**Product:** BT30 pull stud, solid type, for tool holders used without through-spindle coolant

**Who needs it and why**
- Machine shops that fit and replace studs in their own BT30 holders.
- The spindle's gripper pulls the holder into its taper by this stud. Coolant must not get into the holder past it.

**Must fit (MAS 403 P30T-I; heights from the holder's end face)**
- Gripper: 11 mm knob, 7 mm neck, 45° pulling face with its outer edge at 18 mm, end face at 23 mm. The fingers bear outside an 8.5 mm circle and reach down to 10 mm.
- Holder: 12.5 H7 counterbore, 5 mm deep, with a 0.5 mm × 45° mouth chamfer; then M12 × 1.75.
- Collar 16.5 mm across and 5 mm thick; overall length 43 mm.
- Tightened with a 13 mm open-ended torque wrench.

**Loads and duty**
- Drawbar pull up to 5 kN, once per tool change. The stud must stay seated.
- No permanent set when the bare stud is pulled to 10 kN.
- Life: 100,000 tool changes.
- Spindle speed up to 16,000 rpm.
- Fitting torque below 25 N m, since more swells the holder's taper.

**Targets**
- Knob run-out to the holder's counterbore: 0.1 mm at most.
- No passage from end to end. The joint with the holder holds back coolant at 15 bar.
- Withstands water-based coolant and oil mist without rusting in service.

**Business**
- 20,000 a year, made in batches.
- Cost to make, complete: 4 dollars at most.
- Processes and suppliers are open.

The designer's answer:

**What the standard leaves open**

The gripper and holder fix the knob, neck, collar, thread and length. I still have to choose the seal, the wrench grip, the steel, the root radii and the way of making it. Heights below are in mm from the holder's end face, positive towards the gripper.

Three loads matter:

- **Drawbar pull, 5 kN.** The 7 mm neck has 38.5 mm² of section, so it sees 5,000 / 38.5 = 130 MPa, and 260 MPa at the 10 kN test.
- **Tightening.** I set 20 to 24 N m. With friction of 0.16, each newton of preload takes 2.46 N mm of torque (pitch 0.28, thread friction 1.00, seat friction 1.18). So 22 N m gives about 9 kN, well above the drawbar's pull.
- **Wear.** The fingers meet the pulling face between 8.5 and 11 mm diameter. Spread over that whole ring, 5 kN gives 131 MPa, and gaps between the fingers raise it. This face has to be hard.

**Choices weighed**

| Question | Chosen | Alternative | Why it loses |
|---|---|---|---|
| Where to seal | O-ring around the pilot | Ring or gasket under the collar | The seat is only about 1.2 mm wide, too narrow for a ring groove; a gasket would let the knob's height vary |
| Ring section | 1.5 mm | 2 mm | Its groove, about 2.6 mm wide, would leave some 0.4 mm of pilot land on each side |
| Wrench grip | Two opposed flats | Hexagon | Fits the same wrench, but has six faces to mill |
| Steel | Case-hardened | Hardened right through | Hard enough for the knob, it makes a brittle thread; tough enough for the thread, it leaves a soft knob |
| Blank | Turned from bar | Forged | Saves at most about 50 g of steel, needs dies, and every mating face must still be machined |

**Getting the pull out of the knob**

The neck meets the 45° pulling face in a 2 mm radius. This runs out at 8.2 mm diameter, just inside the circle where the fingers start to bear. A 3 mm radius would run out at 8.8 mm and lift the fingers off the face.

At its foot, the neck runs through a 1 mm radius into a conical shoulder that, with its 0.5 mm root radius, widens to about 12.1 mm at the collar. The straight neck starts at 8.5, below the fingers' lowest reach at 10.

Above the pulling face are a 2.5 mm cylindrical land and a 2.5 mm lead-in cone, 60° included, which guides the knob into the gripper.

**Turning it without spoiling the seat**

The flats are 12.9 mm apart for the 13 mm wrench. They stop 1.5 mm above the seat, leaving a round lip. Carried right down, they would cut through the seat, because they lie 6.45 mm from the axis and the seat starts at 6.75 mm.

Two opposed flats also balance each other. A single one would remove about 0.35 g at 7 mm radius, an unbalance of 2.5 g mm.

**Fitting a seal into a short pilot**

The pilot is 12.5 h7 and 4 mm long, plus a 0.3 mm lead-in, so it clears the bottom of the 5 mm counterbore. Its 0.4 mm root radius lies within the holder's mouth chamfer and lets the collar seat.

The groove is 2 mm wide with a 10.2 mm floor, centred at −2.2. A 10 × 1.5 ring stretches 2% onto it and is squeezed about 23% in the bore. The fitted ring measures about 13.2 mm outside; the holder's chamfer opens to 13.5 mm and leads it in. A land of 0.7 mm remains on each side.

**Keeping the thread from being the weak link**

The relief between pilot and thread is 9.4 mm across, just below the thread's root, with 1 mm radii. It has the smallest section between the collar and the thread, 69.4 mm². At 24 N m and the same friction of 0.16, the preload is about 9.8 kN. Adding the whole drawbar pull gives 14.8 kN, or 213 MPa of tension. The thread's share of the torque, 12.5 N m, adds 77 MPa of shear during tightening. The core should yield at about 735 MPa.

The thread occupies 12 mm, but its long tip cone leaves only 9.1 mm at full height. It should strip at about 90 kN, an estimate still to be tested, while the neck yields at 38.5 × 735 = 28 kN.

**Running true without a through hole**

Grinding knob, neck, pilot and seat between the same centres keeps them in line. Each end has a 3.4 mm blind hole, 5 mm deep, with a 60° mouth. The knob's hole ends at 18, which is 2.8 mm above the straight part of the neck. A through hole of that size would take 24% of the neck's section and open a coolant path.

**Pieces and processes**

| Piece | Material | Process | What it asks of the shape |
|---|---|---|---|
| Stud | Case-hardening steel 20MnCr5 | Turned from 17 mm bar in two set-ups, flats milled, tumbled, case-hardened, blackened, ground | Thread relief, centre at each end, radii at the roots |
| O-ring 10 × 1.5 | Nitrile rubber (NBR) | Bought | Standard size, broken groove edges |

The thread end is turned first. A split threaded bush then holds it for the knob end and the flats. From the upper pilot land upwards the stud is cased to 56–60 HRC. The groove, lower land and thread are masked and stay at 30–45 HRC. The centres are reground after hardening. Blackening comes before grinding, so the working faces end up bright and are oiled.

**Assembly**

1. Clean and oil the stud.
2. Slide the greased ring over a sleeve covering the thread and let it drop into the groove.
3. The user degreases the threads, adds threadlocker, tightens to 20–24 N m and checks for a gap under the collar.

**Check against the brief**

| Target | Verdict |
|---|---|
| MAS 403 sizes | Met: knob 11, neck 7, heights 18 and 23, collar 16.5 × 5, length 43 mm |
| 13 mm wrench | Met: flats 12.8 to 13.0 mm |
| Stays seated at 5 kN | Not yet shown: about 9 kN preload; 6.7 kN at 20 N m and friction of 0.20. Settling in so short a joint takes off part of this and has to be worked out |
| 10 kN without set | Met by calculation: 260 MPa in the neck, 144 MPa in the relief; yield, at about 735 MPa, is 2.8 times the neck's figure, which leaves room for the peaks at its radii |
| Torque below 25 N m | Met only with a wrench accurate to 4%: 24 × 1.04 = 24.96 N m; a coarser one must be set lower |
| Run-out 0.1 mm | To be tested: pilot play and the knob's own tolerance take 0.036 + 0.02 = 0.056 mm, and any tilt at the seat adds to it, so the drawing must also limit the seat's squareness to the pilot |
| No passage | Met: 33 mm of solid steel between the holes |
| 15 bar at the joint | To be tested |
| 16,000 rpm | To be tested; the shape is symmetrical |
| 100,000 tool changes | To be tested |
| Rust | To be tested; the bright faces and the black oxide both rely on oil |
| 20,000 a year | Open: batch turning needs no forging dies, but the grinding time per stud decides the output and isn't known yet |
| 4 dollars | Not costed; bar stock, two flats and a standard ring serve it, while regrinding the centres works against it |

The stud weighs about 30 g.

**Trade-offs and open points**

- Full thread is only 0.75 of the diameter long.
- The ring takes up the middle of the pilot. A gauge that reads 2.5 mm below the seat finds the groove floor, so the pilot has to be measured on its narrow lands.
- The groove fills to about 78%, and an estimated 91% at the worst limits, which leaves little room for swelling. At those limits about 10% would fill it, so this stays open until the ring's swelling in coolant and oil is known; if it is too much, the groove must grow.
- An overtightened stud may yield at the groove's roots, with an estimated peak of 560 MPa at 12 kN preload, still to be tested. The groove is left uncased so that it yields rather than cracks.

design.py (build123d, millimetres) builds the pieces and their assembly, and ends with product, the parts list, where each made piece names the folder of its shop programs. Its other words: order: each copy with the way it comes from, and how far; stands: false if it is held, hung or bolted down; mounted: what a wall, door or bench holds; part_of: the larger machine; yearly: how many are made in a year; spec: the ratings, loads, sizes and flows of such a product; tolerances: datums, sizes and fits that matter, by piece.

FILE: design.py
"""Solid pull stud (retention knob) with a 45 degree knob and a sealing ring, MAS 403 P30T-I."""
from math import radians, sqrt, tan

from build123d import *


# Heights are counted from the collar's seating face.
# Knob and neck: MAS 403 P30T-I, for the spindle's gripper
TOP_Z = 23
KNOB_D = 11
LEAD_LENGTH = 2.5
LEAD_ANGLE = 30
TOP_EDGE_R = 0.6
PULL_Z = 18
PULL_ANGLE = 45  # must match the gripper
PULL_ROOT_R = 2
NECK_D = 7

# Conical shoulder between neck and collar
FOOT_R = 1  # the ground neck runs out into the shoulder
SHOULDER_D = 7.8
SHOULDER_Z = 7.7
SHOULDER_ANGLE = 35
SHOULDER_ROOT_R = 0.5

# Collar: MAS 403, with flats for a 13 mm spanner (ISO 272)
COLLAR_D = 16.5
COLLAR_HEIGHT = 5
COLLAR_EDGE_R = 0.8
COLLAR_CHAMFER = 0.3
ACROSS_FLATS = 12.9
LIP_HEIGHT = 1.5
FLAT_ROOT_R = 0.5

# Pilot: MAS 403, h7 in the holder's counterbore
PILOT_D = 12.5
PILOT_LENGTH = 4
PILOT_LEAD = 0.3  # leads the ring on and the pilot in
PILOT_LEAD_ANGLE = 30
PILOT_ROOT_R = 0.4  # lies in the chamfer of the holder's mouth

# O-ring, squeezed 23% once it is in the holder's counterbore
RING_BORE = 10
RING_CORD = 1.5  # full section
RING_Z = -2.2
GROOVE_D = 10.2
GROOVE_WIDTH = 2
GROOVE_ROOT_R = 0.4
GROOVE_CHAMFER = 0.1

# Thread: ISO 261 M12 x 1.75, class 6g, into a BT30 holder; fitted at 20 to 24 N m with threadlocker
THREAD_D = 12
PITCH = 1.75
THREAD_Z = -8
TIP_Z = -20
TIP_D = 8.6
TIP_ANGLE = 30

# Thread relief: DIN 76-B
RELIEF_D = 9.4
RELIEF_ANGLE = 40
RELIEF_R = 1

# A blind hole in each end, with a 60 degree seat for grinding between centres; this is the type without a coolant bore
CENTRE_ANGLE = 60
DRILL_POINT = 118
HOLE_D = 3.4
HOLE_MOUTH_D = 4.2
HOLE_DEPTH = 5  # to the drill's point
TAIL_MOUTH_D = 5
CENTRES = ((TOP_Z, -1, HOLE_MOUTH_D), (TIP_Z, 1, TAIL_MOUTH_D))  # end face, way in, mouth


def cone_length(large_d, small_d, angle):
    """Length of a cone whose side leans by angle from the axis."""
    return (large_d - small_d) / 2 / tan(radians(angle))


LEAD_Z = TOP_Z - LEAD_LENGTH
TOP_D = KNOB_D - 2 * LEAD_LENGTH * tan(radians(LEAD_ANGLE))
NECK_TOP_Z = PULL_Z - cone_length(KNOB_D, NECK_D, PULL_ANGLE)
NECK_FOOT_Z = SHOULDER_Z + sqrt(FOOT_R**2 - (FOOT_R - (SHOULDER_D - NECK_D) / 2) ** 2)
SHOULDER_BASE_D = SHOULDER_D + 2 * (SHOULDER_Z - COLLAR_HEIGHT) * tan(radians(SHOULDER_ANGLE))
GROOVE_LOW_Z = RING_Z - GROOVE_WIDTH / 2
GROOVE_HIGH_Z = RING_Z + GROOVE_WIDTH / 2
UPPER_LAND_Z = (GROOVE_HIGH_Z - PILOT_ROOT_R) / 2
LOWER_LAND_Z = (GROOVE_LOW_Z - PILOT_LENGTH) / 2
PILOT_END_Z = -PILOT_LENGTH - PILOT_LEAD
PILOT_END_D = PILOT_D - 2 * PILOT_LEAD * tan(radians(PILOT_LEAD_ANGLE))
RELIEF_Z = THREAD_Z + cone_length(THREAD_D, RELIEF_D, RELIEF_ANGLE)
TIP_CHAMFER_Z = TIP_Z + cone_length(THREAD_D, TIP_D, TIP_ANGLE)


def rims(part, *places):
    """The round edges at each (diameter, height)."""
    return [edge for edge in part.edges().filter_by(GeomType.CIRCLE) for d, z in places
            if abs(edge.radius - d / 2) < 0.001 and abs(edge.arc_center.Z - z) < 0.001]


def make_stud():
    with BuildPart() as stud:
        # Body, from the tip to the knob
        with BuildSketch(Plane.XZ):
            with BuildLine():
                lower = Polyline(
                    (0, TIP_Z), (TIP_D / 2, TIP_Z),
                    (THREAD_D / 2, TIP_CHAMFER_Z), (THREAD_D / 2, THREAD_Z),
                    (RELIEF_D / 2, RELIEF_Z), (RELIEF_D / 2, PILOT_END_Z),
                    (PILOT_END_D / 2, PILOT_END_Z), (PILOT_D / 2, -PILOT_LENGTH), (PILOT_D / 2, 0),
                    (COLLAR_D / 2, 0), (COLLAR_D / 2, COLLAR_HEIGHT),
                    (SHOULDER_BASE_D / 2, COLLAR_HEIGHT), (SHOULDER_D / 2, SHOULDER_Z))
                upper = Polyline(
                    (NECK_D / 2, NECK_FOOT_Z), (NECK_D / 2, NECK_TOP_Z),
                    (KNOB_D / 2, PULL_Z), (KNOB_D / 2, LEAD_Z),
                    (TOP_D / 2, TOP_Z), (0, TOP_Z), lower @ 0)
                RadiusArc(lower @ 1, upper @ 0, FOOT_R)
            make_face()
        revolve(axis=Axis.Z)

        # Root radii and broken edges
        fillet(rims(stud, (TOP_D, TOP_Z)), TOP_EDGE_R)
        fillet(rims(stud, (NECK_D, NECK_TOP_Z)), PULL_ROOT_R)
        fillet(rims(stud, (SHOULDER_BASE_D, COLLAR_HEIGHT)), SHOULDER_ROOT_R)
        fillet(rims(stud, (PILOT_D, 0)), PILOT_ROOT_R)
        fillet(rims(stud, (RELIEF_D, RELIEF_Z), (RELIEF_D, PILOT_END_Z)), RELIEF_R)
        fillet(rims(stud, (COLLAR_D, COLLAR_HEIGHT)), COLLAR_EDGE_R)
        chamfer(rims(stud, (COLLAR_D, 0)), COLLAR_CHAMFER)

        # O-ring groove
        with BuildSketch(Plane.XZ), Locations((GROOVE_D / 2, RING_Z)):
            Rectangle(RING_CORD, GROOVE_WIDTH, align=(Align.MIN, Align.CENTER))
        revolve(axis=Axis.Z, mode=Mode.SUBTRACT)
        fillet(rims(stud, (GROOVE_D, GROOVE_LOW_Z), (GROOVE_D, GROOVE_HIGH_Z)), GROOVE_ROOT_R)
        chamfer(rims(stud, (PILOT_D, GROOVE_LOW_Z), (PILOT_D, GROOVE_HIGH_Z)), GROOVE_CHAMFER)

        # Two spanner flats, down to the round lip
        with BuildSketch(Plane.XZ) as flats:
            with Locations((ACROSS_FLATS / 2, LIP_HEIGHT)):
                Rectangle(COLLAR_D / 2, COLLAR_HEIGHT, align=Align.MIN)
            fillet(flats.vertices(), FLAT_ROOT_R)
            mirror(about=Plane.YZ)
        extrude(amount=COLLAR_D / 2, both=True, mode=Mode.SUBTRACT)

        # Centre holes in knob and tail
        point = cone_length(HOLE_D, 0, DRILL_POINT / 2)
        for z, inward, mouth_d in CENTRES:
            seat = cone_length(mouth_d, HOLE_D, CENTRE_ANGLE / 2)
            with BuildSketch(Plane.XZ):
                Polygon((0, z), (mouth_d / 2, z), (HOLE_D / 2, z + inward * seat),
                        (HOLE_D / 2, z + inward * (HOLE_DEPTH - point)), (0, z + inward * HOLE_DEPTH), align=None)
            revolve(axis=Axis.Z, mode=Mode.SUBTRACT)
    return stud.part


def make_o_ring():
    # Drawn at its free size; the groove's floor stretches it by 2%
    with BuildPart() as ring:
        Torus((RING_BORE + RING_CORD) / 2, RING_CORD / 2)
    return ring.part


if __name__ == "__main__":
    assembly = Compound(children=[
        Location((0, 0, -TIP_Z)) * make_stud(),  # Stud-1
        Location((0, 0, RING_Z - TIP_Z)) * make_o_ring(),  # O-ring-1
    ])

product = {
    "name": "Pull stud, MAS 403 BT30, 45 degrees, solid, with O-ring",
    "yearly": 20000,
    "part_of": "BT30 tool holder",
    "stands": False,
    "mounted": ["Stud-1"],  # screwed into the tool holder, not fixed to a wall or bench
    "pieces": {
        # Knob, neck, pilot and seat are ground bright; only the rest stays black
        "Stud": {"folder": "stud", "material": "case-hardening steel 20MnCr5", "finish": "blackened steel",
                 "threads": [{"male": True, "d": THREAD_D, "pitch": PITCH,
                              "from": [0, 0, TIP_Z], "to": [0, 0, THREAD_Z]}]},  # crests fall away on the tip's cone
        "O-ring": {"bought": f"ORING {RING_BORE}x{RING_CORD}", "material": "rubber NBR", "finish": "black rubber"},
    },
    "order": [
        {"put": ["Stud-1"]},
        {"put": ["O-ring-1"], "from": [0, 0, -1], "travel": -TIP_Z},  # stretched over a sleeve on the thread
    ],
    "tolerances": {"Stud": {
        "general": "ISO 2768-mK",
        # A: the collar's seat; B: the pilot's lower land, which centres the stud
        "datums": [[0, (PILOT_D + COLLAR_D) / 4, 0], [0, PILOT_D / 2, LOWER_LAND_Z]],
        # Pulling face, MAS 403: plus or minus in height from A and in degrees, run-out to B
        "cones": [{"at": [0, (KNOB_D + NECK_D) / 4, (PULL_Z + NECK_TOP_Z) / 2],
                   "place": 0.1, "angle": 0.25, "run_out": 0.02, "ra": 0.8}],
        "features": [
            *[{"at": [0, PILOT_D / 2, z], "size": "h7", "ra": 0.8} for z in (LOWER_LAND_Z, UPPER_LAND_Z)],
            {"at": [0, KNOB_D / 2, (PULL_Z + LEAD_Z) / 2], "size": [-0.1, 0], "position": 0.02, "ra": 0.8},
            {"at": [0, NECK_D / 2, (NECK_FOOT_Z + NECK_TOP_Z) / 2], "size": [-0.1, 0], "position": 0.02, "ra": 0.8},
            {"at": [0, GROOVE_D / 2, RING_Z], "size": "h9"},
            {"at": [0, (HOLE_MOUTH_D + TOP_D) / 4, TOP_Z], "place": 0.1},
            # Flats: 12.8 to 13 across
            *[{"at": [side * ACROSS_FLATS / 2, 0, (LIP_HEIGHT + COLLAR_HEIGHT) / 2], "place": 0.05} for side in (1, -1)],
        ]}},
    "spec": {
        "size": [COLLAR_D, COLLAR_D, TOP_Z - TIP_Z],
        "grams": 30,
        "rpm": 16000,  # it turns with the spindle
        "mates": [["Stud-1", "BT30 pull stud"], ["Stud-1", "M12"]],
        # The drawbar pulls all round the pulling face; this is the resultant on the axis
        "loads": [{"on": "Stud-1", "newtons": 5000, "way": [0, 0, 1], "at": [0, 0, PULL_Z - TIP_Z]}],
    },
}
